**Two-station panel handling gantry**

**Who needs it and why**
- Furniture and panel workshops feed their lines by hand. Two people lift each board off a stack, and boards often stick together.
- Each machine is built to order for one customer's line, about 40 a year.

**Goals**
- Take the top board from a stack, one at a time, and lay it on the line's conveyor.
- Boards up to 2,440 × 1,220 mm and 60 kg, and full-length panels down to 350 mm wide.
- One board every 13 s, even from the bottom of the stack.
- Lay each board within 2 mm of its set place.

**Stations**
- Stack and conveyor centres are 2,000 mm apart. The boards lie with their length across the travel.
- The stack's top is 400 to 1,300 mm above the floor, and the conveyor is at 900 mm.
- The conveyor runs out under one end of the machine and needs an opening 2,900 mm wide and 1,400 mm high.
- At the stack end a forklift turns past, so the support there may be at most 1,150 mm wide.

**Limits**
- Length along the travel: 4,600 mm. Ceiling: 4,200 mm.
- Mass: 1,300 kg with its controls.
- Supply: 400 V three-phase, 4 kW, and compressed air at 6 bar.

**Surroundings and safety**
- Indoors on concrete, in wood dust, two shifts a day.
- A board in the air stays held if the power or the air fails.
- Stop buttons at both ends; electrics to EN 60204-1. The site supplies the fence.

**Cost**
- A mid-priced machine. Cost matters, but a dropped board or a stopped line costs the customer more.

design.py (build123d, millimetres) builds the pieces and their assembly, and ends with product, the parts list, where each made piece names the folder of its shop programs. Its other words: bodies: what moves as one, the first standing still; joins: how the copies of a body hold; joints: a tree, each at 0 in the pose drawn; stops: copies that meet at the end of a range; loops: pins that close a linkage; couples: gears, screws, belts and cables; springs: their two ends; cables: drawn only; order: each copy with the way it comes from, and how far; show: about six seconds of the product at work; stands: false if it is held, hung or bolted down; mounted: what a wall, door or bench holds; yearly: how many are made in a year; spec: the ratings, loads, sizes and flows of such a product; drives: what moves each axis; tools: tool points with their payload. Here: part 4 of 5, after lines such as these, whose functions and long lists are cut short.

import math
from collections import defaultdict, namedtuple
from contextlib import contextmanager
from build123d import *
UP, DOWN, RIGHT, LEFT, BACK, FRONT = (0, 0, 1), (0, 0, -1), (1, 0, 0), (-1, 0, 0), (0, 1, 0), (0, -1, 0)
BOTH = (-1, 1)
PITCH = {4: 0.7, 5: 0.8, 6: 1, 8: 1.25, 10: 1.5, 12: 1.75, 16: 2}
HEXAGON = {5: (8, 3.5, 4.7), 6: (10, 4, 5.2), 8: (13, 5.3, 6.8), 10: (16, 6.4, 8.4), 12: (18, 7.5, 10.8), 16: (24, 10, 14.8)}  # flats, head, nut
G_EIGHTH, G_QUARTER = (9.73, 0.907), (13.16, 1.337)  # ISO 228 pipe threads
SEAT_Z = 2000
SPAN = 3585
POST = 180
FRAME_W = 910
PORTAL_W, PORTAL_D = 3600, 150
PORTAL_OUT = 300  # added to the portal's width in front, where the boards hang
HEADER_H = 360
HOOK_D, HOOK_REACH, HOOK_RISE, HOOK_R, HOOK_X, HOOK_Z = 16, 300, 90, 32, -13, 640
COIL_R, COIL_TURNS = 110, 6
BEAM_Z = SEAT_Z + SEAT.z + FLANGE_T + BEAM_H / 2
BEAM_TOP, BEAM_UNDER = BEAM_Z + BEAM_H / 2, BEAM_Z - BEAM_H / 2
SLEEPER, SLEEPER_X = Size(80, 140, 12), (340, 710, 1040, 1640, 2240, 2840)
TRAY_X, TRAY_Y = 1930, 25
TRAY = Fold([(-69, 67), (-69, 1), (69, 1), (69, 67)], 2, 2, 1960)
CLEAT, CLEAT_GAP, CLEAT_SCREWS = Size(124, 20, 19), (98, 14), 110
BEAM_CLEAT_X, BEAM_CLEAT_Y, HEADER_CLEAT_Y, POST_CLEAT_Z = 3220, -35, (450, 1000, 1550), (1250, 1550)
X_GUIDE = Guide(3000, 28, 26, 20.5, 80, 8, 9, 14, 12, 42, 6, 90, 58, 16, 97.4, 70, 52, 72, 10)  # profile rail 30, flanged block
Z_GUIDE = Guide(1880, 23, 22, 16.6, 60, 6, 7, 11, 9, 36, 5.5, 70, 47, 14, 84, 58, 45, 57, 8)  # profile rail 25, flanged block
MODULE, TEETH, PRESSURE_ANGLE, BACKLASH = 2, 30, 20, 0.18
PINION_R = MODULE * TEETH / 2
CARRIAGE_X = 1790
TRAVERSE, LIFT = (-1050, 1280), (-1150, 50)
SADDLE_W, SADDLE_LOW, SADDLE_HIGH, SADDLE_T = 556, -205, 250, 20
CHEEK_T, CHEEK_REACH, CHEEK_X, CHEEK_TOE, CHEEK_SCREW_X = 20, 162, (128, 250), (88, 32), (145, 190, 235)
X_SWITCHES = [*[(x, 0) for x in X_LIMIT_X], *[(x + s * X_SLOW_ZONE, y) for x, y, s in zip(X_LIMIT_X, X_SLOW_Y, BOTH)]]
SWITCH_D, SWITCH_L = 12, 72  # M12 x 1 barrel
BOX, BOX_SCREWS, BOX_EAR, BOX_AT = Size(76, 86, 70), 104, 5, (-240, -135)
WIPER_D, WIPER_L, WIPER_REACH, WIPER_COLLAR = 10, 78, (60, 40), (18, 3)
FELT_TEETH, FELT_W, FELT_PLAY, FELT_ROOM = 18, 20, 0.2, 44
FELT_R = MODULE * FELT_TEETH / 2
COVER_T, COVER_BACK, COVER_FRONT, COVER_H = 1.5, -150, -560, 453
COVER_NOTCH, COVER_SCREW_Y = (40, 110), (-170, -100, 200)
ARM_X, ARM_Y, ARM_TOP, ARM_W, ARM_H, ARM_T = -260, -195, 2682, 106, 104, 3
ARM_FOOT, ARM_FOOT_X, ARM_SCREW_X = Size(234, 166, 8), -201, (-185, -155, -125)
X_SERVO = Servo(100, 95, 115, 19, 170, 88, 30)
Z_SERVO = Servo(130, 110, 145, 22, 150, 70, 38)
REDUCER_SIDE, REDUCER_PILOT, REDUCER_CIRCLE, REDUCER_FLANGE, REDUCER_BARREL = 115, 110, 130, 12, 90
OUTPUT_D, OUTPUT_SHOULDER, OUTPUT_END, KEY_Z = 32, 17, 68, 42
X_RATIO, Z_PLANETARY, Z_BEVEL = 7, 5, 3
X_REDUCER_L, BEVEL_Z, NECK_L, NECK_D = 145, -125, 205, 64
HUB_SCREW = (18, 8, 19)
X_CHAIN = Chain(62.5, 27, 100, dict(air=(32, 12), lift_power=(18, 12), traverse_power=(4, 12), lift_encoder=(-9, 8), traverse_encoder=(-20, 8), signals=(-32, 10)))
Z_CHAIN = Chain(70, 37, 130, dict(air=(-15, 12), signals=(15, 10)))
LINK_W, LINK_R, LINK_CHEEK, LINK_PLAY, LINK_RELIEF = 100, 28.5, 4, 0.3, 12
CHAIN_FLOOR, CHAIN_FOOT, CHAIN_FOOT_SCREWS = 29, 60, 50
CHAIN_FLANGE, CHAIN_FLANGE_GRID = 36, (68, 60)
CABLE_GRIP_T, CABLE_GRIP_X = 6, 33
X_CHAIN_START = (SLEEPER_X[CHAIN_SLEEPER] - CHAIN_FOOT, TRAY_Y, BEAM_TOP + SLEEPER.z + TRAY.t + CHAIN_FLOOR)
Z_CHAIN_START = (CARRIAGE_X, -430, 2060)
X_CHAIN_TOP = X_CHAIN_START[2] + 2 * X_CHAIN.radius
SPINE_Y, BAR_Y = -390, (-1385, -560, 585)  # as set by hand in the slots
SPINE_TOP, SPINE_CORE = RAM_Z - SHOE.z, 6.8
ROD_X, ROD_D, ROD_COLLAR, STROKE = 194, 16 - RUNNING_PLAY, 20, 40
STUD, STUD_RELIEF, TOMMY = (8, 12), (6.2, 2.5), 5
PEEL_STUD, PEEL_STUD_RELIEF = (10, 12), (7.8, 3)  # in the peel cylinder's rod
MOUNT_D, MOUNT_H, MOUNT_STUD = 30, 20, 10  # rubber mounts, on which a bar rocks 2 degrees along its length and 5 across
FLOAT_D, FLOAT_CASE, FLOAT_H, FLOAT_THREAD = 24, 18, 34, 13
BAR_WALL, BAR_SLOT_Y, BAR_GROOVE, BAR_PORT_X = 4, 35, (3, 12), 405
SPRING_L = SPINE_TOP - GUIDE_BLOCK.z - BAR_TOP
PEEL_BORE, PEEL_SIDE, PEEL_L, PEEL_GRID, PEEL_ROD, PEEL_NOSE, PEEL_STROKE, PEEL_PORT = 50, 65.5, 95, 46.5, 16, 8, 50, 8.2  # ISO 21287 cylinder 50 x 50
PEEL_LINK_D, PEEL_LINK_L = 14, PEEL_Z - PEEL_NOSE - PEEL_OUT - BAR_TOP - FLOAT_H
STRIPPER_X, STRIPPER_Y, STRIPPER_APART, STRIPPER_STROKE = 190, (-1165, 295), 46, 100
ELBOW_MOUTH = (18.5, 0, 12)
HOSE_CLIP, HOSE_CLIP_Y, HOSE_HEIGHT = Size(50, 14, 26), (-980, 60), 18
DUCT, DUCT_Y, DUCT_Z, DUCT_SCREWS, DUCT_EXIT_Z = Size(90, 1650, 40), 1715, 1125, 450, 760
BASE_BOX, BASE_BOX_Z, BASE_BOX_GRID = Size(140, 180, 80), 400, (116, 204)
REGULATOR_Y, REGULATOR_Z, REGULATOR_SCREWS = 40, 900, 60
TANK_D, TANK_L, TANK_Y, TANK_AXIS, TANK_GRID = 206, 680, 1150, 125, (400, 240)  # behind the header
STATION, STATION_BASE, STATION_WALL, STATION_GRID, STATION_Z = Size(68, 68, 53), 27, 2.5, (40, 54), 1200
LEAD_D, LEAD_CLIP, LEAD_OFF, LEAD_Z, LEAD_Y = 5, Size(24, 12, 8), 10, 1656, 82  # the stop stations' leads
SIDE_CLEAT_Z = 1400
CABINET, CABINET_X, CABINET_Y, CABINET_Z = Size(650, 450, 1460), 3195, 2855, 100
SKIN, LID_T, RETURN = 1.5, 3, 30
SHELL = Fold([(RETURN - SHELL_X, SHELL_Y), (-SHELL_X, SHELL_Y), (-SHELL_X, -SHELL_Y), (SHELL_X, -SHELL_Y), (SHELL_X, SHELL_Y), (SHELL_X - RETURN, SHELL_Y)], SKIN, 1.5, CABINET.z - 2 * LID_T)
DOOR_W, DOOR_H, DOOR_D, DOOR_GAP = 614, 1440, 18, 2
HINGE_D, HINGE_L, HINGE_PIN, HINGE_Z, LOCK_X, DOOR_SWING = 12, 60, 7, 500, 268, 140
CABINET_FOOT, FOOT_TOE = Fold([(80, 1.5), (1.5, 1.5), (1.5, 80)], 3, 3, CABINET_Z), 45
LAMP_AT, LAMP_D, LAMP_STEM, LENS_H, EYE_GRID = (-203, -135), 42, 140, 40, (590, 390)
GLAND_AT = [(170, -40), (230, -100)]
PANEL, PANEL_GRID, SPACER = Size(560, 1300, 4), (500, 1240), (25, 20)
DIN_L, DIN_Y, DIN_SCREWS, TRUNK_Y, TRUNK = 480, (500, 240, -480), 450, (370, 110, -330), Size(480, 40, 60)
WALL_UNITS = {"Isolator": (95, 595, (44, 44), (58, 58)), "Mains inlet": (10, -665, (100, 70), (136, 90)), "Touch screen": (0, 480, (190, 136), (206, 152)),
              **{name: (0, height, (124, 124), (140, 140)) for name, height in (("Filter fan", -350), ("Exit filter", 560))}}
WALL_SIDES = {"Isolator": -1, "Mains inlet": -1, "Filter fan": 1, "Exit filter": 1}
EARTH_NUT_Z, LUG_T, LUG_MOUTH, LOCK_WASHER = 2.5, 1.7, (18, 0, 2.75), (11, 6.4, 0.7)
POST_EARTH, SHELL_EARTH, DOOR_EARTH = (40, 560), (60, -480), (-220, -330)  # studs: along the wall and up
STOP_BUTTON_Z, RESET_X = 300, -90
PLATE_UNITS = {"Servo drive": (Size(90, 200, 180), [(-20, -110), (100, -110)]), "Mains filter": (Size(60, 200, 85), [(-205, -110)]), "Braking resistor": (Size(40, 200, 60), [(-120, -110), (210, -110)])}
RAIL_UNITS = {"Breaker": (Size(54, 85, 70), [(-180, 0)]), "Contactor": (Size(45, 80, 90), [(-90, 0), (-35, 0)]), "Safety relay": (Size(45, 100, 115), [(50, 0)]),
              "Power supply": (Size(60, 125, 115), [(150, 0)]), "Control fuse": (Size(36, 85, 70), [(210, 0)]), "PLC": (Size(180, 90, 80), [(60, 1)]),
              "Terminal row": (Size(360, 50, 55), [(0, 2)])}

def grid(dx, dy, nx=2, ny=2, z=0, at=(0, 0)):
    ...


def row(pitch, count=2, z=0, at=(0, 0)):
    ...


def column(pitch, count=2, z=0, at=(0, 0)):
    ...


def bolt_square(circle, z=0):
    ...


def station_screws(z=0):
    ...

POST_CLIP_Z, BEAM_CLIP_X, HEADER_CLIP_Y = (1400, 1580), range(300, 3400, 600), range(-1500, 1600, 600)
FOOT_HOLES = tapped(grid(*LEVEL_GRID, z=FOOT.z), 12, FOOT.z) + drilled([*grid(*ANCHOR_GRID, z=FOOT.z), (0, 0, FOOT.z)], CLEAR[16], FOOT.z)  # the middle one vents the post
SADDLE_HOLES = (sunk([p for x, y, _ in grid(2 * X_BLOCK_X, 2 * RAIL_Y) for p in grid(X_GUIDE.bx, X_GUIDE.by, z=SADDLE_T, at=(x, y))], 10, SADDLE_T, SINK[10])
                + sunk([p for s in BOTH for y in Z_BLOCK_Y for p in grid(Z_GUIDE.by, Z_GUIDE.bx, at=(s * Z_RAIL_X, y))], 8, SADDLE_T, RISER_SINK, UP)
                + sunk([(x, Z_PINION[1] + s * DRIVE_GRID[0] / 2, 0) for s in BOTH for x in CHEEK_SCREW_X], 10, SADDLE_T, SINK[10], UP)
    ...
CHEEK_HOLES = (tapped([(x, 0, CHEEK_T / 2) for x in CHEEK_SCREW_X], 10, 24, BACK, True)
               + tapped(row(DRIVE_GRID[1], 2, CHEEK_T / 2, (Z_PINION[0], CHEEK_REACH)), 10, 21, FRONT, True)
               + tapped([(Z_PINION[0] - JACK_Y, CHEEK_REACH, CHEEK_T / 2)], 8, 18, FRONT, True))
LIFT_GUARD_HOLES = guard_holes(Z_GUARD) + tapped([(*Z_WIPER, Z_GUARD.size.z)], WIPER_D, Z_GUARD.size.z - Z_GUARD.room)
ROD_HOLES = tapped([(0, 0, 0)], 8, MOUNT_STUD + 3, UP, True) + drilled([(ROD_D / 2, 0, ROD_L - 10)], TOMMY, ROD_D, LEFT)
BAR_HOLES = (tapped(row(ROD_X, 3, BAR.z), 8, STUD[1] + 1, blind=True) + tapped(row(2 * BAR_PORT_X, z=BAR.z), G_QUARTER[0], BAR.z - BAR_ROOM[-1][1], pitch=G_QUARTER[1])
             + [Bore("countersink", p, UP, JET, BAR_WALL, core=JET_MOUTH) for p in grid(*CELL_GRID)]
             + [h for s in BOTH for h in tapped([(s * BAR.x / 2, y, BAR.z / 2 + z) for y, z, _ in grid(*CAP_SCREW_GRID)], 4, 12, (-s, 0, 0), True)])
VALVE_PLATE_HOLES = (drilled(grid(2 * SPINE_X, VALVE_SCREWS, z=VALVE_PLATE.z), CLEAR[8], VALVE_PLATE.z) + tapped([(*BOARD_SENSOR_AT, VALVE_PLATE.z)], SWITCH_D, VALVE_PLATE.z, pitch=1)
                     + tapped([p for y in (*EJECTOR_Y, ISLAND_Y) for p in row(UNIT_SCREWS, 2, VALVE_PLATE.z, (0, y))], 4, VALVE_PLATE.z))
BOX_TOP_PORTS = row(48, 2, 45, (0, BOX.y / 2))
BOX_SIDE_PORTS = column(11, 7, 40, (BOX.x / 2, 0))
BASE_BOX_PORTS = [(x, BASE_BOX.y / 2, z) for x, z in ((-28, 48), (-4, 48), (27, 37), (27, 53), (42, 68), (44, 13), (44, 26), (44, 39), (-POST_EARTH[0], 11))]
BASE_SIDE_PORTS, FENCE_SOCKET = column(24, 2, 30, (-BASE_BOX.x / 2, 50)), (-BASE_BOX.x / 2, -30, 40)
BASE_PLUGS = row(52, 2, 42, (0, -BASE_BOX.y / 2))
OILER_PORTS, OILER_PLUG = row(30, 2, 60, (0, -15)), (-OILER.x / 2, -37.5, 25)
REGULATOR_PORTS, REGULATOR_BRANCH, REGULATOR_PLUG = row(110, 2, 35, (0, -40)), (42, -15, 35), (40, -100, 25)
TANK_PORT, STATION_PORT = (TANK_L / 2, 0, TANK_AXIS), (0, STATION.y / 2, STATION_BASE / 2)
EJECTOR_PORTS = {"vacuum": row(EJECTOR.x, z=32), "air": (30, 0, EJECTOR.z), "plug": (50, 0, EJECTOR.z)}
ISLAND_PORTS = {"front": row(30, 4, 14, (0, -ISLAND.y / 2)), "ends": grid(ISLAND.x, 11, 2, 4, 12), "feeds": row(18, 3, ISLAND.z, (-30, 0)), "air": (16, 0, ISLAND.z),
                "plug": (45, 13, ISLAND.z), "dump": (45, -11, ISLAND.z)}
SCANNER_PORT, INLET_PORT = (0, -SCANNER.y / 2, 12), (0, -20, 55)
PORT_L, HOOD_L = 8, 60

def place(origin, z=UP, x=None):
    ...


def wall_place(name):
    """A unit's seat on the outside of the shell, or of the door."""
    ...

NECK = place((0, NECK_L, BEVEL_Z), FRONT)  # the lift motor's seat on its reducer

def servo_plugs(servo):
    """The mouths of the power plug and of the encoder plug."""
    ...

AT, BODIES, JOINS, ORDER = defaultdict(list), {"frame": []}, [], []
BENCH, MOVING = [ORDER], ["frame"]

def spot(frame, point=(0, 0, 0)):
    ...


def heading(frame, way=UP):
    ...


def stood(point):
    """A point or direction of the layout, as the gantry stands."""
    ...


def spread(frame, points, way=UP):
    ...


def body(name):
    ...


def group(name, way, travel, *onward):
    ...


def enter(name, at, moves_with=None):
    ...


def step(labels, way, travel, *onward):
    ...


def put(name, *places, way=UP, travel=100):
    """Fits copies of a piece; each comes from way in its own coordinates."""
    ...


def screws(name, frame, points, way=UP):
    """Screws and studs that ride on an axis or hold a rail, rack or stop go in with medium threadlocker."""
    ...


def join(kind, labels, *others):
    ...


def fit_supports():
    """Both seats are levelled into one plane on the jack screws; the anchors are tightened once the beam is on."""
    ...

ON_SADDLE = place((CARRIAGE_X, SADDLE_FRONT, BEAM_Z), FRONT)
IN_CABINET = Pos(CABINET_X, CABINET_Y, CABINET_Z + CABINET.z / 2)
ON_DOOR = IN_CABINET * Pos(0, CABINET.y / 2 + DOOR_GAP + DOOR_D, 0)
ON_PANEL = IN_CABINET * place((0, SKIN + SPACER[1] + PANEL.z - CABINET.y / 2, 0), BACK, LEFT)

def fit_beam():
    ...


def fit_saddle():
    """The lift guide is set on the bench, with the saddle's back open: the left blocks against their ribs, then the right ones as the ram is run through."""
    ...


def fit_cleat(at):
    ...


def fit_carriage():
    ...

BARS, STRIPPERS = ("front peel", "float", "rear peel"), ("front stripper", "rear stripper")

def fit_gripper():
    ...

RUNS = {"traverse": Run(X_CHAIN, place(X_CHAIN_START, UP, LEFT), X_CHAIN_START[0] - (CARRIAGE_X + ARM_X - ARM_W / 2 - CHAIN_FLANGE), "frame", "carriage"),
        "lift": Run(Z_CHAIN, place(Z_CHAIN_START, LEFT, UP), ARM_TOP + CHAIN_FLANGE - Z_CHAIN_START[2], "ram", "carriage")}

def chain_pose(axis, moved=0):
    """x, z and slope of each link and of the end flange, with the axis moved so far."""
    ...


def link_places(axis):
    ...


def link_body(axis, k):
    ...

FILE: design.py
def fit_chain(axis, foot_screw):
    run, places = RUNS[axis], link_places(axis)
    with body(run.first):
        foot = put("Chain foot", run.frame)
        join("clamp", put(f"{axis.title()} cable clamp", run.frame * Pos(-CABLE_GRIP_X, 0)), *foot)
        screws(foot_screw, run.frame, column(CHAIN_FOOT_SCREWS, 2, LINK_CHEEK - CHAIN_FLOOR, (-CHAIN_FOOT, 0)))
    with body(run.last):
        flange = put("Chain flange", places[-1], way=LEFT)
        join("clamp", put(f"{axis.title()} cable clamp", places[-1] * Pos(CABLE_GRIP_X, 0), way=LEFT), *flange)
        face = places[-1] * place((CHAIN_FLANGE, 0, 0), LEFT, UP)
        screws("Button screw M5x16", face, grid(*CHAIN_FLANGE_GRID, z=LINK_CHEEK))
        put("Nut M5", *spread(face, grid(*CHAIN_FLANGE_GRID, z=-ARM_T), DOWN), travel=40)
    for k, at in enumerate(places):
        with body(link_body(axis, k)):
            link = [enter(f"{axis.title()} chain link", at)] if k < run.chain.links else []
            pins = join("press", [enter("Chain pins", at)], *(link or flange))
            BENCH[-1] += [{"put": [label], "in_place": "threaded"} for label in link + pins]  # the chain comes made up, and is laid in whole


def fit_earth(at, wall):
    """A stud of its own, with the wire's lug locked between two nuts."""
    join("weld", put("Earth stud", at, travel=40), wall)
    z = EARTH_NUT_Z
    for name, height in (("Nut M6", HEXAGON[6][2]), ("Earth lug", LUG_T), ("Toothed washer", LOCK_WASHER[2]), ("Nut M6", HEXAGON[6][2])):
        put(name, at * Pos(0, 0, z), travel=40)
        z += height

def fit_stop_stations():
    """One at each end of the machine, with its lead clipped to the frame."""
    faces = (place((0, FRAME_W / 2, 0), BACK, LEFT), place((SPAN + PORTAL_D / 2, (POST - PORTAL_W) / 2 - PORTAL_OUT, 0), RIGHT))
    for at in [face * Pos(0, STATION_Z) for face in faces]:
        put("Station base", at)
        screws("Cap screw M4x8", at, station_screws(STATION_WALL))
        put("Station lid", at)
        put("Station button", at * Pos(0, 0, STATION.z))
    clips = [*[face * Pos(-LEAD_OFF, z) for face in faces for z in POST_CLIP_Z], *[place((x, LEAD_Y + LEAD_OFF, BEAM_UNDER), DOWN, FRONT) for x in BEAM_CLIP_X],
             *[place((SPAN + PORTAL_D / 2, y, LEAD_Z + LEAD_OFF), RIGHT, DOWN) for y in HEADER_CLIP_Y]]
    put("Lead clip", *clips)
    put("Cap screw M4x16", *[at * Pos(0, 0, LEAD_CLIP.z) for at in clips])


def fit_cable_ways():
    for at in (place((BEAM_CLEAT_X, BEAM_CLEAT_Y, BEAM_TOP), UP, BACK), *[Pos(SPAN, y, SEAT_Z) for y in HEADER_CLEAT_Y], *[place((SPAN, PORTAL_W / 2, z), BACK) for z in POST_CLEAT_Z]):
        fit_cleat(at)
    fit_cleat(place((SPAN + PORTAL_D / 2, (PORTAL_W - POST) / 2, SIDE_CLEAT_Z), RIGHT))
    duct = place((SPAN - PORTAL_D / 2, DUCT_Y, DUCT_Z), LEFT, FRONT)
    put("Cable duct", duct)
    screws("Button screw M5x10", duct, column(DUCT_SCREWS, 3, 2))
    join("snap", put("Duct grommet", duct * place((-DUCT.x / 2, DUCT_EXIT_Z - DUCT_Z, DUCT.z / 2), LEFT)), "Cable duct-1")
    fit_earth(place((SPAN + POST_EARTH[0], PORTAL_W / 2, POST_EARTH[1]), BACK, DOWN), "Rear post-1")
    box = place((SPAN, PORTAL_W / 2, BASE_BOX_Z), BACK, LEFT)
    put("Base connector box", box)
    screws("Cap screw M5x12", box, grid(*BASE_BOX_GRID, z=BOX_EAR))
    regulator = place((SPAN + PORTAL_D / 2, (PORTAL_W - POST) / 2 + REGULATOR_Y, REGULATOR_Z), RIGHT)
    put("Filter regulator", regulator)
    screws("Cap screw M5x12", regulator, row(REGULATOR_SCREWS, z=BOX_EAR))
    tank = place((SPAN + PORTAL_D / 2, TANK_Y, SEAT_Z - HEADER_H / 2), RIGHT)
    put("Air receiver", tank)
    screws("Cap screw M6x16", tank, grid(*TANK_GRID, z=BOX_EAR))


def fit_cover():
    put("Carriage cover", Pos(CARRIAGE_X, COVER_BACK, BEAM_Z + SADDLE_LOW + COVER_H / 2), way=FRONT, travel=450)
    for s in BOTH:
        screws("Button screw M5x10", ON_SADDLE, [(s * (SADDLE_W / 2 + COVER_T), y, -SADDLE_T / 2) for y in COVER_SCREW_Y], (s, 0, 0))


def fit_wall_unit(name, frame, *onward):
    seat = frame * wall_place(name)
    put(name, seat)
    step([enter("Cap screw M4x8", at) for at in spread(seat, grid(*WALL_UNITS[name][3], z=-SKIN), DOWN)], heading(seat, DOWN), 100, *onward)


def fit_cabinet():
    floor, roof = (IN_CABINET * Pos(0, 0, z) for z in (-CABINET.z / 2, CABINET.z / 2 - LID_T))
    hinges = [IN_CABINET * Pos(-(DOOR_W + HINGE_D) / 2, (CABINET.y + HINGE_D) / 2, s * HINGE_Z) for s in BOTH]
    with group("cabinet", UP, 100):
        base = put("Cabinet floor", floor)
        corners = zip(grid(CABINET.x, CABINET.y, z=-CABINET_Z / 2), (RIGHT, FRONT, BACK, LEFT))
        for at in [floor * place(p, UP, x) for p, x in corners]:
            foot, middle = join("weld", put("Cabinet foot", at, way=DOWN), *base), (FOOT_TOE + CABINET_FOOT.t) / 2
            join("weld", put("Cabinet sole", at * Pos(middle, middle, -CABINET_Z / 2), way=DOWN), *foot)
        shell = join("weld", put("Cabinet shell", IN_CABINET), *base)
        join("weld", put("Panel spacer", *spread(ON_PANEL, grid(*PANEL_GRID, z=-PANEL.z - SPACER[1])), travel=500), *shell)
        fit_earth(IN_CABINET * place((SKIN - CABINET.x / 2, *SHELL_EARTH), RIGHT, FRONT), *shell)
        lid = join("weld", put("Cabinet roof", roof), *shell)
        for s, sheet in zip(BOTH, base + lid):
            join("weld", put("Cabinet lintel", IN_CABINET * place((0, CABINET.y / 2 - SKIN, s * (SHELL.length - RETURN) / 2), BACK)), sheet)
        join("weld", put("Hinge pin half", *hinges, way=BACK), *shell)
        with group("switchgear", BACK, 500):
            put("Mounting plate", ON_PANEL * Pos(0, 0, -PANEL.z))
            rails = put("DIN rail", *[ON_PANEL * Pos(0, y) for y in DIN_Y])
            put("Wire duct", *[ON_PANEL * Pos(0, y) for y in TRUNK_Y])
            screws("Button screw M4x10", ON_PANEL, [p for levels, z in ((DIN_Y, 1), (TRUNK_Y, 2)) for y in levels for p in row(DIN_SCREWS, 2, z, (0, y))])
            for name, (size, places) in PLATE_UNITS.items():
                put(name, *[ON_PANEL * Pos(*at) for at in places])
                screws("Button screw M4x10", ON_PANEL, [p for at in places for p in column(size.y + 16, 2, BOX_EAR, at)])
            for name, (_, places) in RAIL_UNITS.items():
                for x, rail in places:
                    join("snap", put(name, ON_PANEL * Pos(x, DIN_Y[rail])), rails[rail])
        screws("Cap screw M8x16", ON_PANEL, grid(*PANEL_GRID))
        for name in WALL_SIDES:
            fit_wall_unit(name, IN_CABINET, (0, 0, -WALL_UNITS[name][1] / 10), (0, CABINET.y, 0))
        put("Gland", *spread(floor, [(*p, 0) for p in GLAND_AT], DOWN), travel=40)
        screws("Gland nut", floor, [(*p, LID_T) for p in GLAND_AT])
        screws("Eye bolt", roof, grid(*EYE_GRID, z=LID_T))
        for x, y, _ in grid(*EYE_GRID):
            step([enter("Nut M8", roof * place((x, y, 0), DOWN))], DOWN, 30, (-x / 4, 0, 0), (0, CABINET.y, 0))
        lamp = roof * Pos(*LAMP_AT, LID_T)
        step([enter("Lamp stem", lamp), *[enter(f"{colour} lens", lamp * Pos(0, 0, LAMP_STEM + k * LENS_H)) for k, colour in enumerate(("Green", "Amber", "Red"))]], UP, 100)
        put("Nut M12", roof * place((*LAMP_AT, 0), DOWN), travel=40)
        join("glue", put("Door seal", IN_CABINET * place((0, CABINET.y / 2, 0), BACK)), *shell)
        with body("door"), group("door leaf", UP, 25, (0, 100, 0)):
            door = put("Cabinet door", ON_DOOR)
            join("weld", put("Hinge eye half", *hinges, way=LEFT), *door)
            join("weld", put("Door rim", *[ON_DOOR * Pos(0, -SKIN, z) for z in (-DOOR_H / 2, DOOR_H / 2 - SKIN)], way=FRONT), *door)
            fit_earth(ON_DOOR * place((DOOR_EARTH[0], -SKIN, DOOR_EARTH[1]), FRONT, DOWN), *door)
            fit_wall_unit("Touch screen", ON_DOOR)
            screws("Stop button", ON_DOOR, [(0, 0, STOP_BUTTON_Z)], BACK)
            screws("Reset button", ON_DOOR, [(RESET_X, 0, STOP_BUTTON_Z)], BACK)
            screws("Button nut", ON_DOOR, [(x, -SKIN, STOP_BUTTON_Z) for x in (0, RESET_X)], FRONT)
            lock = ON_DOOR * place((LOCK_X, 0, 0), BACK)
            put("Lock barrel", lock)
            screws("Lock nut", lock, [(0, 0, -SKIN)], DOWN)
            step([enter("Lock cam", lock * Rot(0, 0, -90), "lock")], FRONT, 50)


fit_supports()
fit_beam()
with body("carriage"):
    fit_saddle()
    fit_carriage()
with body("ram"):
    fit_gripper()
fit_chain("traverse", "Button screw M5x16")
fit_chain("lift", "Button screw M5x10")
fit_cable_ways()
fit_stop_stations()
fit_cabinet()
with body("carriage"):
    fit_cover()

# ---- Axes
PINION_TURN = math.degrees(1 / PINION_R)  # degrees a millimetre
X_TORQUE, Z_TORQUE, OVERLOAD, EFFICIENCY = 4.8, 6.4, 3, 0.9  # N m at the motors
PAYLOAD = 60  # kg


def slide(name, on, moves, at, axis, limits):
    return {"name": name, "type": "slide", "on": on, "moves": moves, "at": stood(spot(at)), "axis": stood(axis), "range": limits}


def hinge(name, on, at, axis=UP, **more):
    return {"name": name, "type": "hinge", "on": on, "moves": name, "at": stood(spot(at)), "axis": stood(heading(at, axis)), **more}


def chain_bends(axis, moved=0):
    slopes = [0] + [slope for _, _, slope in chain_pose(axis, moved)]
    return {link_body(axis, k): slopes[k + 1] - slopes[k] for k in range(RUNS[axis].chain.links)}


def chain_joints(axis):
    chain, places, bends = RUNS[axis].chain, link_places(axis), chain_bends(axis)
    most = math.degrees(2 * math.asin(chain.pitch / 2 / chain.radius))
    return [hinge(name, link_body(axis, k - 1), places[k], FRONT, range=[round(-bend - 0.1, 2), round(most - bend + 0.1, 2)], limp=True)
            for k, (name, bend) in enumerate(bends.items())]


def chain_loop(axis):
    k = RUNS[axis].chain.links
    return {"between": [link_body(axis, k - 1), link_body(axis, k)], "at": stood(spot(link_places(axis)[k])), "axis": stood(BACK)}


def servo_drive(axis, torque, ratio, speed, **more):
    force = round(torque * ratio * EFFICIENCY / PINION_R * 1000)
    return {"joint": axis.lower(), "by": [f"{axis} stator-1", f"{axis} rotor-1"], "rated": force, "peak": OVERLOAD * force, "speed": speed, **more}


JOINTS = [slide("traverse", "frame", "carriage", AT["Traverse block"][0], RIGHT, TRAVERSE),
          slide("lift", "carriage", "ram", AT["Lift block"][0], UP, LIFT),
          hinge("traverse pinion", "carriage", AT["Pinion"][0]), hinge("traverse rotor", "carriage", AT["Traverse rotor"][0]),
          hinge("lift pinion", "carriage", AT["Pinion"][1]), hinge("lift bevel", "carriage", AT["Bevel wheel"][0]), hinge("lift rotor", "carriage", AT["Lift rotor"][0]),
          hinge("traverse felt", "carriage", AT["Wiper felt"][0]), hinge("lift felt", "carriage", AT["Wiper felt"][1]),
          *[slide(name, "ram", name, at, UP, (0, STROKE)) for name, at in zip(BARS, AT["Hanger rod"][::2])],
          *[slide(name, "ram", name, at, DOWN, (0, STRIPPER_STROKE)) for name, at in zip(STRIPPERS, AT["Stripper rod"][::2])],
          hinge("door", "frame", AT["Hinge pin half"][0], range=(0, DOOR_SWING), holds_by="hand", lifts_off=True),
          hinge("lock", "door", AT["Lock cam"][0], range=(0, 90), holds_by=["Lock barrel-1", "Lock cam-1"]),
          *chain_joints("traverse"), *chain_joints("lift")]
STOPS = [{"joint": "float", "at": 0, "between": ["Hanger-3", "Stop ring-3"]}, {"joint": "float", "at": STROKE, "between": ["Hanger rod-3", "Guide bush-6"]}]
COUPLES = [{"follows": "traverse pinion", "drive": "traverse", "ratio": -PINION_TURN, "between": ["Pinion-1", "Traverse rack-1"]},
           {"follows": "traverse rotor", "drive": "traverse pinion", "ratio": X_RATIO, "between": ["Sun shaft-1", "Traverse planet-1"], "unit": True},
           {"follows": "lift pinion", "drive": "lift", "ratio": PINION_TURN, "between": ["Pinion-2", "Lift rack-1"]},
           {"follows": "lift bevel", "drive": "lift pinion", "ratio": Z_PLANETARY, "between": ["Bevel wheel-1", "Lift planet-1"], "unit": True},
           {"follows": "lift rotor", "drive": "lift bevel", "ratio": Z_BEVEL, "between": ["Bevel pinion-1", "Bevel wheel-1"], "unit": True},
           {"follows": "traverse felt", "drive": "traverse", "ratio": math.degrees(1 / FELT_R), "between": ["Wiper felt-1", "Traverse rack-1"]},
           {"follows": "lift felt", "drive": "lift pinion", "ratio": -TEETH / FELT_TEETH, "between": ["Wiper felt-2", "Pinion-2"]}]
DRIVES = [servo_drive("Traverse", X_TORQUE, X_RATIO, 1300, brake=True), servo_drive("Lift", Z_TORQUE, Z_PLANETARY * Z_BEVEL, 600, brake=True),
          *[{"joint": name, "by": [f"Peel cylinder-{k}", f"Peel piston-{k}"], "rated": 1057, "peak": 1057, "speed": 200} for name, k in zip(BARS[::2], (1, 2))],
          *[{"joint": name, "by": [f"Stripper cylinder-{k}", f"Stripper piston-{k}"], "rated": 242, "peak": 242, "speed": 500} for name, k in zip(STRIPPERS, (1, 3))]]
SPRINGS = [{"copy": f"Hanger spring-{k + 1}", "from": [BARS[k // 2], stood(spot(at))], "to": ["ram", stood(spot(at, (0, 0, SPRING_L)))]} for k, at in enumerate(AT["Hanger spring"])]

# One transfer: down onto the stack, raise the board's front edge while its rear edge lies, lift, rock it the other way to shed a second board,
# cross, set down, strip, return. Seconds, then traverse, lift, front bar, rear bar and strippers; the middle bar floats with the board
CYCLE = [(0, 0, 0, 0, 0, 0), (1.64, -900, -650, 0, 0, 0), (0.2, -900, -660, 10, 10, 0), (0.28, -900, -660, STROKE, 10, 0), (0.28, -900, -635, STROKE, 0, 0),
         (0.32, -900, -610, 0, STROKE, 0), (1.2, -900, -150, 0, 0, 0), (2.32, 1100, -150, 0, 0, 0), (1.16, 1100, -600, 0, 0, 0),
         (0.36, 1100, -600, 0, 0, STRIPPER_STROKE), (1.52, 0, 0, 0, 0, 0)]
FRAME_TIME = 0.04


def work_cycle():
    rest, frames = {**chain_bends("traverse"), **chain_bends("lift")}, []
    for (_, *start), (seconds, *end) in zip(CYCLE, CYCLE[1:]):
        count = round(seconds / FRAME_TIME)
        for k in range(1, count + 1):
            share = (k / count) ** 2 * (3 - 2 * k / count)
            x, z, front, rear, strip = (round(a + (b - a) * share, 2) for a, b in zip(start, end))
            middle = round(front + (rear - front) * (BAR_Y[1] - BAR_Y[0]) / (BAR_Y[2] - BAR_Y[0]), 2)
            links = {name: round(bend - rest[name], 5) for name, bend in {**chain_bends("traverse", x), **chain_bends("lift", z)}.items()}
            move = {"traverse": x, "lift": z, **dict(zip(BARS, (front, middle, rear))), **dict.fromkeys(STRIPPERS, strip), **links}
            frames.append({"move": move, "seconds": FRAME_TIME, "steady": True})
    return frames


# ---- Cables and hoses
RAM_BOX, CARRIAGE_BOX = AT["Junction box"]


def route(on, corners, radius):
    """Points and directions along straight runs, with each corner rounded as widely as the runs allow, up to radius."""
    points = [Vector(p) for p in corners]
    ways = [(b - a).normalized() for a, b in zip(points, points[1:])]
    room = [(b - a).length - 1 for a, b in zip(points, points[1:])]
    room[0], room[-1] = room[0] - PORT_L, room[-1] - PORT_L
    slants = [0, *[math.tan(math.radians(a.get_angle(b)) / 2) for a, b in zip(ways, ways[1:])], 0]
    stations = [(points[0], ways[0])]
    for k in range(1, len(ways)):
        if slants[k] > 0.001:
            cut = slants[k] * min(radius, room[k - 1] / (slants[k - 1] + slants[k]), room[k] / (slants[k] + slants[k + 1]))
            stations += [(points[k] - ways[k - 1] * cut, ways[k - 1]), (points[k] + ways[k] * cut, ways[k])]
    return [[on, [round(v, 2) for v in at], [round(v, 4) for v in way]] for at, way in [*stations, (points[-1], ways[-1])]]


def through_chain(axis, lane, forward=1):
    middle = (RUNS[axis].chain.pitch / 2, lane, 0)
    return [[link_body(axis, k), spot(at, middle), heading(at, (forward, 0, 0))] for k, at in enumerate(link_places(axis)[:-1])][::forward]


def cable(d, *routes, finish="black rubber"):
    return {"d": d, "finish": finish, "through": [[on, stood(at), stood(way)] for part in routes for on, at, way in part]}


def up_the_post(lane, d):
    """Motor cables and air climb the back of the rear post and pass over the header's end."""
    x, y = SPAN - lane, PORTAL_W / 2
    return [(x, y + 7, 1100), (x, y + 7, 1830), (x, y + 44, 1930), (x, y + 44, SEAT_Z + d / 2 + 0.5)]


def up_the_duct(port, lane, d, across, exit_z, layer=0):
    """Signal cables enter the duct by its side window and leave by its top."""
    x, y, z = spot(AT["Base connector box"][0], BASE_BOX_PORTS[port])
    duct_x, duct_y, low, high = SPAN - PORTAL_D / 2 - 28, DUCT_Y + across, DUCT_EXIT_Z + exit_z, SEAT_Z + d / 2 + 2 + layer
    return [(x, y, z), (x, y, low - 110 * (d > 8)), (duct_x, y, low), (duct_x, duct_y, low), (duct_x, duct_y, high), (SPAN - lane, duct_y, high)]


def along_the_beam(lane, d):
    x, y, lying = SPAN - lane, TRAY_Y + lane, d / 2 + 0.5
    in_tray, tray_end = BEAM_TOP + SLEEPER.z + TRAY.t + 3 + lying, TRAY_X + TRAY.length / 2
    start_x, _, start_z = X_CHAIN_START
    return [(x, 270, SEAT_Z + lying), (x, 152, 2180), (x, 152, BEAM_TOP + lying), (x, BEAM_CLEAT_Y + lane, BEAM_TOP + lying), (BEAM_CLEAT_X - 40, BEAM_CLEAT_Y + lane, BEAM_TOP + lying),
            (tray_end + 30, y, in_tray), (start_x + 260, y, in_tray), (start_x + 100, y, start_z), (start_x + 25, y, start_z)]


def main_line(d, lane, start, end, *onward):
    """From the rear post through the traverse chain into the chain arm, and on from there."""
    entry = (CARRIAGE_X + ARM_X - ARM_W / 2 - 10, TRAY_Y + lane, X_CHAIN_TOP)
    return cable(d, route("frame", start + along_the_beam(lane, d), 3.5 * d), through_chain("traverse", -lane), route("carriage", [entry, *end], 3.5 * d), *onward)


def gantry_cables():
    base, arm, level = AT["Base connector box"][0], CARRIAGE_X + ARM_X, X_CHAIN_TOP
    lanes, ((air, _), (signals, _)) = {name: -lane for name, (lane, _) in X_CHAIN.lanes.items()}, Z_CHAIN.lanes.values()
    y = {name: TRAY_Y + lane for name, lane in lanes.items()}
    lift_plugs = [spot(AT["Lift motor frame"][0], p) for p in servo_plugs(Z_SERVO)]
    traverse_plugs = [spot(AT["Traverse motor frame"][0], p) for p in servo_plugs(X_SERVO)]
    box_in, box_out = (spot(CARRIAGE_BOX, p) for p in BOX_TOP_PORTS)
    ram_in, island = spot(RAM_BOX, BOX_TOP_PORTS[1]), spot(AT["Valve island"][0], ISLAND_PORTS["air"])
    air_y, signal_y, chain_z = Z_CHAIN_START[1] + air, Z_CHAIN_START[1] + signals, Z_CHAIN_START[2]
    outlet = spot(AT["Filter regulator"][0], REGULATOR_PORTS[1])

    def from_base(port, lane):
        at = spot(base, BASE_BOX_PORTS[port])
        return [at, (*at[:2], 760), *up_the_post(lane, 12)]

    def to_lift_motor(lane_y, plug, x, behind, rise):
        low = BEAM_Z + SADDLE_HIGH + ARM_FOOT.z + CLEAT_GAP[1] / 2
        return [(arm - 28, lane_y, level), (x, lane_y, low + 15), (x, behind, low), (plug[0], behind, low), (plug[0], rise, low + 95), (plug[0], rise, plug[2]), plug]

    def to_traverse_motor(lane_y, plug, x, drop, high, low):
        return [(x, lane_y, level), (x, drop, level), (x, drop, high), (*plug[:2], low), plug]

    cables = [
        main_line(12, lanes["air"], [outlet, (outlet[0], 1875, outlet[2]), (SPAN - lanes["air"], 1850, 960), *up_the_post(lanes["air"], 12)],
                  [(arm - 12, y["air"], level), (arm - 17, air_y, level), (arm, air_y, ARM_TOP)], through_chain("lift", air, -1),
                  route("ram", [(CARRIAGE_X, air_y, chain_z - 28), (CARRIAGE_X, air_y, 1790), (*island[:2], 1790), island], 45)),
        main_line(12, lanes["lift_power"], from_base(0, lanes["lift_power"]), to_lift_motor(y["lift_power"], lift_plugs[0], arm + 100, -146, -280)),
        main_line(12, lanes["traverse_power"], from_base(1, lanes["traverse_power"]), to_traverse_motor(y["traverse_power"], traverse_plugs[0], arm + 12, -365, 2500, 2430)),
        main_line(8, lanes["lift_encoder"], up_the_duct(2, lanes["lift_encoder"], 8, 24, 36), to_lift_motor(y["lift_encoder"], lift_plugs[1], arm + 116, -130, -260)),
        main_line(8, lanes["traverse_encoder"], up_the_duct(3, lanes["traverse_encoder"], 8, 12, 22), to_traverse_motor(y["traverse_encoder"], traverse_plugs[1], arm + 27, -335, 2550, 2540)),
        main_line(10, lanes["signals"], up_the_duct(4, lanes["signals"], 10, -4, 6),
                  [(arm + 41, y["signals"], level), (arm + 41, -300, level), (arm + 41, -300, 2540), (box_in[0], -280, 2440), (*box_in[:2], 2300), box_in]),
        cable(10, route("carriage", [box_out, (*box_out[:2], 2175), (arm, signal_y, 2175), (arm, signal_y, ARM_TOP)], 40), through_chain("lift", signals, -1),
              route("ram", [(CARRIAGE_X, signal_y, chain_z - 28), (CARRIAGE_X, signal_y, chain_z - 50), (*ram_in[:2], ram_in[2] + 22), ram_in], 40))]
    for k, at in enumerate(AT["Stack scanner"]):
        x, _, z = port = spot(at, SCANNER_PORT)
        lane, aside = 46 - 5.5 * k, 10 * k
        under = [(SPAN - lane, 310 - aside, SEAT_Z + 4), (3385 + aside, 310 - aside, z), (3385 + aside, 70 - aside, z), (x, 70 - aside, z), port]
        cables.append(cable(5, route("frame", up_the_duct(6 - k, lane, 5, aside - 30, aside - 20) + under, 18)))
    return cables


def post_lines():
    """The stop stations' leads, the pressure switch's lead and the receiver's tube."""
    base, regulator, lying = AT["Base connector box"][0], AT["Filter regulator"][0], LEAD_D / 2 + 0.5
    near, far = (spot(at, STATION_PORT) for at in AT["Station base"])
    post_y, side, middle, under = FRAME_W / 2 + lying, SPAN + PORTAL_D / 2, (PORTAL_W - POST) / 2, BEAM_UNDER - lying
    *duct, (x, _, high) = up_the_duct(7, 46, LEAD_D, -38, -32, LEAD_D + 0.5)
    to_frame = [*duct, (x, duct[-1][1], high), (x, 320, high), (3375, 320, under), (3375, LEAD_Y, under), (230, LEAD_Y, under), (230, 300, under), (0, 300, under),
                (0, post_y + 20, under), (0, post_y + 20, 1900), (0, post_y, 1800), (0, post_y, near[2] + 110), (*near[:2], near[2] + 40), near]
    low, top = (spot(base, port) for port in BASE_SIDE_PORTS)
    to_portal = [low, (side + 30, *low[1:]), (side + 30, middle - 40, low[2]), (side + 30, middle - 40, 560), (side + lying, middle - 40, 660), (side + lying, middle - 40, LEAD_Z),
                 (side + lying, far[1], LEAD_Z), (side + lying, far[1], far[2] + 110), (*far[:2], far[2] + 40), far]
    switch, branch, tank = spot(regulator, REGULATOR_PLUG), spot(regulator, REGULATOR_BRANCH), spot(AT["Air receiver"][0], TANK_PORT)
    to_switch = [top, (side + 30, *top[1:]), (side + 30, switch[1], top[2]), (*switch[:2], top[2] + 100), switch]
    to_tank = [branch, (*branch[:2], 1000), (side + 7, middle + 30, 1250), (side + 7, middle + 30, 1500), (tank[0], middle + 30, tank[2]), tank]
    return [*[cable(LEAD_D, route("frame", run, 18)) for run in (to_frame, to_portal, to_switch)], cable(12, route("frame", to_tank, 60))]


def carriage_leads():
    sockets = [spot(CARRIAGE_BOX, p) for p in BOX_SIDE_PORTS[::-1]]
    runs, (edge, plane, _) = [], sockets[0]
    for k, at in enumerate(AT["Limit switch"][len(X_SWITCHES):]):
        x, y, z = spot(at, (0, 0, SWITCH_L))
        lane, height = edge + 32 + 10 * k, sockets[k][2]
        runs.append([(x, y, z), (x - 28, y, z), (x - 28, y, height), (lane, -268, height), (lane, plane, height), sockets[k]])
    x, y, z = spot(AT["Lubricator"][0], OILER_PLUG)
    tails = sorted(spot(at, (0, 0, SWITCH_L)) for at in AT["Limit switch"][:len(X_SWITCHES)])
    for k, start in enumerate([[tail, (tail[0], plane, tail[2])] for tail in tails] + [[(x, y, z), (x - 50, y, z)]]):
        lane, height = edge + 52 + 7 * k, BEAM_Z - 12 - 7 * k
        across = [(start[-1][0] - 30, plane, height), (lane, plane, height)] if k else [(lane, plane, start[0][2])]
        runs.append([*start, *across, (lane, plane, sockets[2 + k][2]), sockets[2 + k]])
    leads = [cable(4, route("carriage", run, 15)) for run in runs]
    for k, (port, wiper) in enumerate(zip(spread(AT["Lubricator"][0], OILER_PORTS, BACK), AT["Rack wiper"])):
        rise, turn_in = spot(port, (0, 0, 95)), spot(wiper, (0, 0, WIPER_L + 28))
        round_the_cheek = [(CARRIAGE_X + CHEEK_X[1] + 14, *at[1:]) for at in (rise, turn_in)] * k
        leads.append(cable(4, route("carriage", [spot(port), rise, *round_the_cheek, turn_in, spot(wiper, (0, 0, WIPER_L))], 18), finish="white plastic"))
    return leads


def gripper_lines():
    lines, island, flat = [], AT["Valve island"][0], SPINE_TOP + HOSE_HEIGHT

    def line(d, corners, radius):
        lines.append(cable(d, route("ram", corners, radius)))

    for k, (ejector, bar_y) in enumerate(zip(AT["Ejector"], BAR_Y)):
        for s, port, fitting in zip(BOTH, EJECTOR_PORTS["vacuum"], AT["Hose fitting"][2 * k:]):
            _, y, z = start = spot(ejector, port)
            along = ([(125, y, z), (125, y - 120, z), (125, y - 220, flat), (125, bar_y + 110, flat)], [(170, y, z)], [(120, y, z), (120, y + 42, flat), (120, bar_y - 110, flat)])[k]
            arch = [(CARRIAGE_X + s * u, v, w) for u, v, w in (*along, (BAR_PORT_X, bar_y, 1740))]
            hose = route("ram", [start, *arch, spot(fitting, (0, 0, 3))], 120)
            lines.append(cable(8, hose[:-2], [[BARS[k], at, way] for _, at, way in hose[-2:]]))  # its straight end rides on the bar, and the arch takes up the stroke
        feed, inlet = spot(island, ISLAND_PORTS["feeds"][(2, 0, 1)[k]]), spot(ejector, EJECTOR_PORTS["air"])
        line(6, [feed, (*feed[:2], feed[2] + 32), (*inlet[:2], feed[2] + 32), inlet], 22)
    for k, fitting in enumerate(AT["Air fitting"]):
        x, y, z = start = spot(island, ISLAND_PORTS["front"][(1, 2, 0, 3)[k]])
        rise = spot(fitting, (0, 0, 200))[1]
        along = [(x, rise, z)] if k < 2 else [(x, y - 40, z), (x, y - 40, z - 46), (x, rise, z - 46)]
        line(6, [start, *along, spot(fitting, (0, 0, 70)), spot(fitting, (0, 0, 2.5))], 40)
    for k, elbow in enumerate(AT["Air elbow"]):
        upper, side, rear = k % 2, k // 2 % 2, k // 4
        start, (x, y, z) = spot(island, ISLAND_PORTS["ends"][4 * side + (2 + upper if rear else 1 - upper)]), spot(elbow * Pos(-PORT_L, 0), ELBOW_MOUTH)
        lane, back = CARRIAGE_X + BOTH[side] * (139 - 6 * upper), -BOTH[rear]
        rise = [(lane, y + back * 90, flat), (lane, y + back * 40, flat + 30), (x, y, flat + 80)] if upper else [(lane, y + back * 90, flat), (lane, y, z)]
        line(4, [start, (lane, start[1], flat), *rise, (x, y, z)], 22)
    plugs = [*[spot(AT["Ejector"][k], EJECTOR_PORTS["plug"]) for k in (1, 2, 0)], *[spot(island, ISLAND_PORTS[port]) for port in ("plug", "dump")], spot(AT["Board sensor"][0], (0, 0, SWITCH_L))]
    for k, (port, plug) in enumerate(zip(BOX_SIDE_PORTS, plugs)):
        x, y, z = spot(RAM_BOX, port)
        lane, height = x + 38 + 6 * k, 1762 + 5 * k
        line(4, [(x, y, z), (lane, y, z), (lane, y, height), (*plug[:2], height), plug], 16)
    return lines


def floor_cables():
    cables = []
    for k, ((x, y, z), gland) in enumerate(zip(BASE_PLUGS, AT["Gland"])):
        plug, entry, terminal = spot(AT["Base connector box"][0], (x, y - HOOD_L, z)), spot(gland), spot(ON_PANEL, terminal_of("Terminal row", -90 - 60 * k, -1, 22))
        cables.append(cable(20, route("frame", [plug, (*plug[:2], 10.5), (plug[0], entry[1], 10.5), (*entry[:2], 10.5), (*entry[:2], 150), (*terminal[:2], 270), terminal], 66)))
    inlet = spot(AT["Mains inlet"][0], INLET_PORT)
    cables.append(cable(18, route("frame", [inlet, (*inlet[:2], 9.5), (2480, 2760, 9.5), (2700, 2480, 9.5), (3200, 2480, 9.5), (3520, 2330, 9.5), (3520, 1950, 9.5)], 160)))
    inlet = spot(AT["Filter regulator"][0], REGULATOR_PORTS[0])
    centre = Pos(SPAN + HOOK_X, PORTAL_W / 2 + HOOK_REACH - HOOK_R - 14 * COIL_TURNS, HOOK_Z + HOOK_D / 2 + 7 - COIL_R)
    turns = [centre * Pos(0, 14 * k / 8) * Rot(0, 45 * k, 0) for k in range(8 * COIL_TURNS + 1)]
    lead = [inlet, (inlet[0], inlet[1] - 50, inlet[2]), (inlet[0], inlet[1] - 50, 700), (*spot(centre, (COIL_R, 0, 0))[:2], 700), spot(centre, (COIL_R, 0, 60))]
    cables.append(cable(12, route("frame", lead, 50), [["frame", spot(at, (COIL_R, 0, 0)), heading(at, DOWN)] for at in turns]))
    return cables


def terminal_of(name, x, side, z):
    """A terminal on the upper or lower face of a unit in the cabinet."""
    size, places = {**PLATE_UNITS, **RAIL_UNITS}[name]
    return x, (DIN_Y[places[0][1]] if name in RAIL_UNITS else places[0][1]) + side * size.y / 2, z


# Wiring in the cabinet's ducts: diameter, height off the mounting plate, and both ends as unit, x and face
WIRES = [(6, 20, ("Breaker", -200, -1), ("Contactor", -100, -1)), (6, 20, ("Contactor", -80, -1), ("Contactor", -40, -1)),
         (6, 28, ("Contactor", -20, -1), ("Mains filter", -220, 1)), (6, 28, ("Mains filter", -200, 1), ("Servo drive", -40, 1)),
         (6, 28, ("Servo drive", -20, 1), ("Servo drive", 80, 1)), (6, 28, ("Servo drive", 120, -1), ("Braking resistor", 200, -1)),
         (6, 24, ("Servo drive", -40, -1), ("Terminal row", -160, 1)), (6, 31, ("Servo drive", 80, -1), ("Terminal row", -140, 1)),
         (4, 38, ("Servo drive", 0, -1), ("Terminal row", -40, 1)), (4, 38, ("Servo drive", 100, -1), ("Terminal row", 60, 1)),
         (4, 36, ("Breaker", -160, -1), ("Power supply", 140, -1)), (4, 44, ("Power supply", 160, -1), ("Control fuse", 200, -1)),
         (4, 20, ("Control fuse", 200, -1), ("Safety relay", 60, -1)), (4, 36, ("Control fuse", 220, -1), ("Terminal row", 160, 1)),
         (4, 42, ("Safety relay", 40, -1), ("Contactor", -40, -1)), (4, 48, ("Safety relay", 40, -1), ("Contactor", -80, -1)),
         (4, 26, ("Control fuse", 220, -1), ("PLC", 120, 1)), (4, 38, ("PLC", 40, -1), ("Servo drive", 0, 1)),
         (4, 38, ("PLC", 60, -1), ("Servo drive", 120, 1)), (4, 18, ("PLC", 140, -1), ("Terminal row", -80, 1)),
         (6, 45, ("Servo drive", -60, -1), ("Braking resistor", -120, -1)),
         (4, 46, ("Safety relay", 40, -1), ("Servo drive", -60, 1)), (4, 50, ("Safety relay", 60, -1), ("Servo drive", 60, 1)),  # quick stop and both torque-off channels
         (4, 32, ("Safety relay", 60, -1), ("PLC", 80, 1)),
         (4, 34, ("Safety relay", 40, -1), ("Terminal row", 100, 1)), (4, 26, ("Safety relay", 60, -1), ("Terminal row", 120, 1)),  # stop stations and fence; dump valve
         (4, 54, ("Control fuse", 200, -1), ("Servo drive", 20, 1)), (4, 46, ("Control fuse", 220, -1), ("Servo drive", 140, 1)),  # logic and brakes
         (4, 46, ("Servo drive", 20, -1), ("Terminal row", -20, 1)), (4, 46, ("Servo drive", 140, -1), ("Terminal row", 80, 1))]  # slow-down and limit switches


def cabinet_wires():
    def into_duct(name, x, side, z):
        end = terminal_of(name, x, side, z)
        return [end, (x, min(TRUNK_Y, key=lambda y: abs(y - end[1])), z)]

    def behind(name, x, depth):
        return [spot(AT[name][0], (x, 0, -depth - more)) for more in (0, 60)]

    def in_front(name, x, y=0):
        return [spot(AT[name][0], (x, y, 4 + RAIL_UNITS[name][0].z + more)) for more in (140, 0)]

    runs = [(12, behind("Mains inlet", 0, 30) + behind("Isolator", 10, 60)[::-1]), (12, behind("Isolator", -10, 60)[:1] + behind("Isolator", -10, 90)[1:] + in_front("Breaker", 0)),
            (4, behind("Filter fan", 0, 40) + in_front("Terminal row", -100)), (4, behind("Lamp stem", 0, 10) + in_front("Power supply", 0, 60)[:1] + in_front("PLC", 60))]
    for d, z, first, second in WIRES:
        a, b = into_duct(*first, z), into_duct(*second, z)
        edge = math.copysign(TRUNK.x / 2 + 24, first[1])
        runs.append((d, [spot(ON_PANEL, p) for p in a + [(edge, duct[1][1], z) for duct in (a, b) if a[1][1] != b[1][1]] + b[::-1]]))
    wires = [cable(d, route("frame", run, 3.3 * d)) for d, run in runs]
    for name, depth, unit, inset in (("Touch screen", 32, "PLC", 60), ("Stop button", 47, "Safety relay", 80), ("Reset button", 47, "Safety relay", 100)):
        start = behind(name, 0, depth)
        x, (_, y, z) = CABINET_X - DOOR_W / 2 + inset, start[1]
        wires.append(cable(4, route("door", [*start, (x, y + 30, z), (x, y + 30, z - 60)], 20), route("frame", [(x, y - 50, z - 260), (x, y - 100, z - 260), *in_front(unit, 0)], 20)))
    post_lug, shell_lug, door_lug = ([spot(at * Pos(more, 0), LUG_MOUTH) for more in (0, 50)] for at in AT["Earth lug"])
    x, y, z = door_lug[1]
    earths = [route("frame", behind("Mains inlet", 25, 30) + in_front("Terminal row", 150), 20), route("frame", shell_lug + in_front("Terminal row", 170), 20),
              route("door", [*door_lug, (x - 40, y - 20, z - 40), (x - 40, y - 20, z - 80)], 20) + route("frame", [(x - 40, y - 90, z - 200), (x - 40, y - 140, z - 200), *in_front("Terminal row", 130)], 20),
              route("frame", [post_lug[0], spot(AT["Base connector box"][0], BASE_BOX_PORTS[-1])], 20)]
    return wires + [cable(5, earth, finish="#8fb825 plastic") for earth in earths]


# ---- Materials, finishes and bought units
STEEL, SHEET, STAINLESS, GEAR_STEEL = "mild steel S235", "steel DC01", "stainless steel 303", "alloy steel 42CrMo4"
ALLOY, PROFILE = "aluminium 6061-T6", "aluminium 6063-T6"
GREY, PALE, BLUE = "#b9bab6 paint", "#d2d3d0 paint", "#1f3f86 paint"
X_RAIL = f"profile rail and carriage 30, flanged, {X_GUIDE.length} long, 38.7 kN"
Z_RAIL = f"profile rail and carriage 25, flanged, {Z_GUIDE.length} long, 26.5 kN"
X_MOTOR = "AC servo motor 400 V 1.5 kW, 4.8 N m, 3000 rpm, flange 100, absolute encoder, brake 24 V 6 N m"
Z_MOTOR = "AC servo motor 400 V 2 kW, 6.4 N m, 3000 rpm, flange 130, absolute encoder, brake 24 V 12 N m"
X_REDUCER = "planetary reducer 115, 7:1, 140 N m"
Z_REDUCER = "right-angle planetary reducer 115, 15:1, 210 N m rated, 380 N m peak, output on taper roller bearings"
PEEL = "compact air cylinder ISO 21287, bore 50, stroke 50, 1057 N at 6 bar"
PENCIL = "round air cylinder 16 x 100, magnetic piston, 121 N at 6 bar"
WIPER = "felt oiling pinion, module 2, 18 teeth, 20 wide, on a hollow axle M10"
RACK = "hardened and ground rack, module 2, 24 x 24, 216 teeth, quality 6"
STOP_STATION = "emergency stop station 68 x 68, 40 mm head, 2 NC, with gland"
TOWER = "tower light 24 V 5 W, three colours"
STOP_BUTTON = "emergency stop button 22 mm, 40 mm head, twist release, 2 NC"
DOOR_HINGE = "weld-on lift-off hinge 12 x 60 with flat weld faces"
LOCK = "quarter-turn cabinet lock 19 with detent, cam 40"
SCREW_STANDARDS = {"Cap screw": "ISO4762", "Button screw": "ISO7380", "Flat screw": "ISO10642", "Hex bolt": "ISO4017"}


def made(material, finish, **more):
    return {"material": material, "finish": finish, **more}


def bought(name, material, finish, grams=None, tapped_holes=None):
    entry = {"bought": name, "material": material, "finish": finish, "grams": grams, "threads": tapped_holes}
    return {key: value for key, value in entry.items() if value}


def threads(points, d, depth, way=DOWN, pitch=None, is_male=False):
    return [{"male": is_male, "d": d, "pitch": pitch or PITCH[d], "from": p, "to": tuple(Vector(p) + Vector(way) * depth)} for p in points]


def planned(holes):
    return [threads([hole.at], hole.d, hole.depth, hole.way, hole.pitch)[0] for hole in holes if hole.kind == "tap"]


def male(d, pitch, length, top=0):
    return threads([(0, 0, top)], d, length, DOWN, pitch, True)


def stud_thread(shoulder, way, stud=STUD, undercut=STUD_RELIEF):
    return threads([(0, 0, shoulder + way * undercut[1])], stud[0], stud[1] - undercut[1], (0, 0, way), is_male=True)[0]

def block_threads(guide):
    return threads(grid(guide.bx, guide.by, z=guide.height), guide.thread, guide.flange)


def case_threads(servo, seat):
    return threads(bolt_square(REDUCER_CIRCLE), 8, REDUCER_FLANGE) + threads([spot(seat, p) for p in bolt_square(servo.circle)], 8, 15, heading(seat))


def bezel_threads(name):
    return threads(grid(*WALL_UNITS[name][3]), 4, 8, UP)


HUB_THREAD = threads([(HUB_SCREW[0], -1, HUB_SCREW[2])], 6, 18, FRONT)
PEEL_THREADS = (threads(grid(PEEL_GRID, PEEL_GRID, z=PEEL_L), 8, 12)
                + threads([(0, -PEEL_SIDE / 2, z) for z in (PEEL_PORT, PEEL_L - PEEL_PORT)], G_EIGHTH[0], 7.5, BACK, G_EIGHTH[1]))
PIECES = {
    "Foot plate": made(STEEL, GREY, threads=planned(FOOT_HOLES)),
    "Foot gusset": made(STEEL, GREY),
    "Frame post": made(STEEL, GREY),
    "Button post": made(STEEL, GREY),
    "Post cap": made(STEEL, GREY),
    "Frame tie": made(STEEL, GREY),
    "Frame sill": made(STEEL, GREY),
    "Frame gusset": made(STEEL, GREY),
    "Front post": made(STEEL, GREY),
    "Rear post": made(STEEL, GREY),
    "Header": made(STEEL, GREY),
    "Header cap": made(STEEL, GREY),
    "Header gusset": made(STEEL, GREY),
    "Seat plate": made(STEEL, GREY),
    "Hose hook": made("structural steel S355", GREY),
    "Beam channel": made(STEEL, GREY),
    "Beam back": made(STEEL, GREY),
    "Diaphragm": made(STEEL, GREY),
    "Beam end": made(STEEL, GREY),
    "Beam flange": made(STEEL, GREY),
    "Beam rib": made(STEEL, GREY),
    "Upper pad": made(STEEL, GREY),
    "Lower pad": made(STEEL, GREY),
    "Left stop pad": made(STEEL, GREY),
    "Right stop pad": made(STEEL, GREY),
    "Sleeper": made(STEEL, GREY),
    "Chain tray": made(SHEET, GREY),
    "Stop block": made(ALLOY, "aluminium"),
    "Saddle": made(ALLOY, "aluminium", threads=planned(SADDLE_HOLES)),
    "Traverse guard": made("acetal (POM)", "black plastic"),
    "Lift guard": made("acetal (POM)", "black plastic", threads=planned(LIFT_GUARD_HOLES)),
    "Riser": made(ALLOY, "aluminium"),
    "Striker": made(ALLOY, "aluminium"),
    "Cheek": made(STEEL, "blackened steel", threads=planned(CHEEK_HOLES)),
    "Drive plate": made(STEEL, "blackened steel"),
    "Jack bar": made(STEEL, "blackened steel"),
    "Anvil": made("structural steel S355", "blackened steel"),
    "Pinion": made("case-hardening steel 16MnCr5", "dark steel"),
    "End washer": made("steel C45", "blackened steel"),
    "Switch bracket": made(STEEL, "zinc steel"),
    "Carriage cover": made(SHEET, GREY),
    "Chain arm": made(SHEET, GREY),
    "Arm cap": made(SHEET, GREY),
    "Chain shelf": made(SHEET, GREY),
    "Arm post": made(STEEL, GREY),
    "Arm foot": made(STEEL, GREY),
    "Ram": made(PROFILE, "aluminium"),
    "Switch dog": made(STEEL, "blackened steel"),
    "Chain anchor": made(PROFILE, "aluminium"),
    "Shoe plate": made(STEEL, BLUE),
    "Shoe wall": made(STEEL, BLUE),
    "Shoe gusset": made(STEEL, BLUE),
    "Spine": made(PROFILE, "aluminium"),
    "Cross plate": made(ALLOY, BLUE),
    "Guide block": made(ALLOY, "aluminium"),
    "Hanger rod": made(STAINLESS, "stainless steel", threads=planned(ROD_HOLES)),
    "Peel link": made(STAINLESS, "stainless steel", threads=[stud_thread(0, -1), stud_thread(PEEL_LINK_L, 1, PEEL_STUD, PEEL_STUD_RELIEF)]),
    "Hanger spring": made("spring steel", "zinc steel"),
    "Stop ring": made("rubber NBR", "black rubber"),
    "Hanger": made("aluminium 5052-H32", "aluminium"),
    "Suction bar": made(PROFILE, "aluminium", threads=planned(BAR_HOLES)),
    "Bar cap": made("acetal (POM)", "#0f4a2e plastic"),
    "Cap gasket": made("rubber EPDM", "black rubber"),
    "Foam face": made("foam", "black rubber"),
    "Peel spacer": made(ALLOY, "aluminium"),
    "Stripper holder": made(ALLOY, "aluminium"),
    "Stripper link": made(ALLOY, "aluminium"),
    "Stripper bar": made(ALLOY, "aluminium"),
    "Stripper rod": made(GEAR_STEEL, "chrome"),
    "Push rod": made(STAINLESS, "stainless steel"),
    "Valve plate": made(ALLOY, "aluminium", threads=planned(VALVE_PLATE_HOLES)),
    "Cabinet shell": made(SHEET, PALE),
    "Cabinet lintel": made(SHEET, PALE),
    "Cabinet door": made(SHEET, PALE),
    "Door rim": made(SHEET, PALE),
    "Cabinet roof": made(SHEET, PALE),
    "Cabinet floor": made(SHEET, PALE),
    "Cabinet foot": made(SHEET, PALE),
    "Cabinet sole": made(SHEET, PALE),
    "Panel spacer": made(STEEL, PALE),
    "Mounting plate": made("galvanised steel DX51D", "zinc steel"),
    "Traverse rail": bought(X_RAIL, "bearing steel", "ground steel", 13400),
    "Traverse block": bought(X_RAIL, "bearing steel", "ground steel", 1090, block_threads(X_GUIDE)),
    "Lift rail": bought(Z_RAIL, "bearing steel", "ground steel", 6030),
    "Lift block": bought(Z_RAIL, "bearing steel", "ground steel", 590, block_threads(Z_GUIDE)),
    "Traverse rack": bought(f"{RACK}, a pair with ends ground for butting", "steel C45", "dark steel"),
    "Lift rack": bought(RACK, "steel C45", "blackened steel"),
    "Buffer": bought("polyurethane buffer pad 80 x 62 x 25", "TPU", "#a9a23c plastic"),
    "Traverse reducer case": bought(X_REDUCER, ALLOY, "aluminium", None, case_threads(X_SERVO, Pos(0, 0, -X_REDUCER_L))),
    "Traverse planet carrier": bought(X_REDUCER, GEAR_STEEL, "ground steel", None, threads([(0, 0, OUTPUT_END)], 8, 19)),
    "Traverse planet": bought(X_REDUCER, GEAR_STEEL, "ground steel"),
    "Traverse reducer bearing": bought(X_REDUCER, "bearing steel", "ground steel", 190),
    "Traverse lip seal": bought(X_REDUCER, "rubber NBR", "black rubber"),
    "Sun shaft": bought(X_REDUCER, GEAR_STEEL, "ground steel", None, HUB_THREAD),
    "Traverse motor frame": bought(X_MOTOR, ALLOY, "black paint"),
    "Traverse stator": bought(X_MOTOR, "electrical steel M270-35A", "copper"),
    "Traverse rotor": bought(X_MOTOR, "steel C45", "ground steel"),
    "Traverse motor bearing": bought(X_MOTOR, "bearing steel", "ground steel", 128),
    "Traverse encoder": bought(X_MOTOR, "PA6-GF30", "black plastic"),
    "Traverse brake": bought(X_MOTOR, "steel C45", "zinc steel", 700),
    "Lift reducer case": bought(Z_REDUCER, ALLOY, "aluminium", None, case_threads(Z_SERVO, NECK)),
    "Lift planet carrier": bought(Z_REDUCER, GEAR_STEEL, "ground steel", None, threads([(0, 0, OUTPUT_END)], 8, 19)),
    "Lift planet": bought(Z_REDUCER, GEAR_STEEL, "ground steel"),
    "Lift reducer bearing": bought(Z_REDUCER, "bearing steel", "ground steel", 270),
    "Lift lip seal": bought(Z_REDUCER, "rubber NBR", "black rubber"),
    "Bevel pinion": bought(Z_REDUCER, GEAR_STEEL, "ground steel", None, HUB_THREAD),
    "Bevel wheel": bought(Z_REDUCER, GEAR_STEEL, "ground steel"),
    "Bevel bearing": bought(Z_REDUCER, "bearing steel", "ground steel", 106),
    "Lift motor frame": bought(Z_MOTOR, ALLOY, "black paint"),
    "Lift stator": bought(Z_MOTOR, "electrical steel M270-35A", "copper"),
    "Lift rotor": bought(Z_MOTOR, "steel C45", "ground steel"),
    "Lift motor bearing": bought(Z_MOTOR, "bearing steel", "ground steel", 128),
    "Lift encoder": bought(Z_MOTOR, "PA6-GF30", "black plastic"),
    "Lift brake": bought(Z_MOTOR, "steel C45", "zinc steel", 1300),
    "Key": bought("parallel key DIN6885 A 10 x 8 x 45, steel C45", "steel C45", "ground steel", 27),
    "Traverse chain link": bought("cable chain link 41 x 83, pitch 62.5, radius 100", "PA6-GF30", "black plastic"),
    "Lift chain link": bought("cable chain link 41 x 83, pitch 70, radius 130", "PA6-GF30", "black plastic"),
    "Chain pins": bought("cable chain pivot pins 16, a pair", "acetal (POM)", "#d9b520 plastic"),
    "Chain foot": bought("cable chain foot bracket 41 x 83", "PA6-GF30", "black plastic"),
    "Chain flange": bought("cable chain flange bracket 41 x 83", "PA6-GF30", "black plastic"),
    "Traverse cable clamp": bought("clip-in strain relief clamp for cable chain 41 x 83, six rubber-lined jaws", "PA6", "black plastic"),
    "Lift cable clamp": bought("clip-in strain relief clamp for cable chain 41 x 83, two rubber-lined jaws", "PA6", "black plastic"),
    "Guide bush": bought("flanged sintered bush 16 x 22 x 16, flange 28 x 3", "sintered bronze", "bronze", 23.6),
    "Bar mount": bought("bonded rubber mount 30 x 20, two studs M8 x 10, 55 Shore A", "rubber NR", "black rubber", 45, male(8, 1.25, MOUNT_STUD) + male(8, 1.25, MOUNT_STUD, MOUNT_H + MOUNT_STUD)),
    "Floating joint": bought("floating joint for a cylinder rod, M8, 1100 N, 5 degrees, 0.5 offset", "steel C45", "zinc steel", 70, male(8, 1.25, STUD[1]) + threads([(0, 0, FLOAT_H)], 8, FLOAT_THREAD)),
    "Stripper bush": bought("flanged sintered bush 12 x 18 x 20, flange 24 x 3", "sintered bronze", "bronze", 22.6),
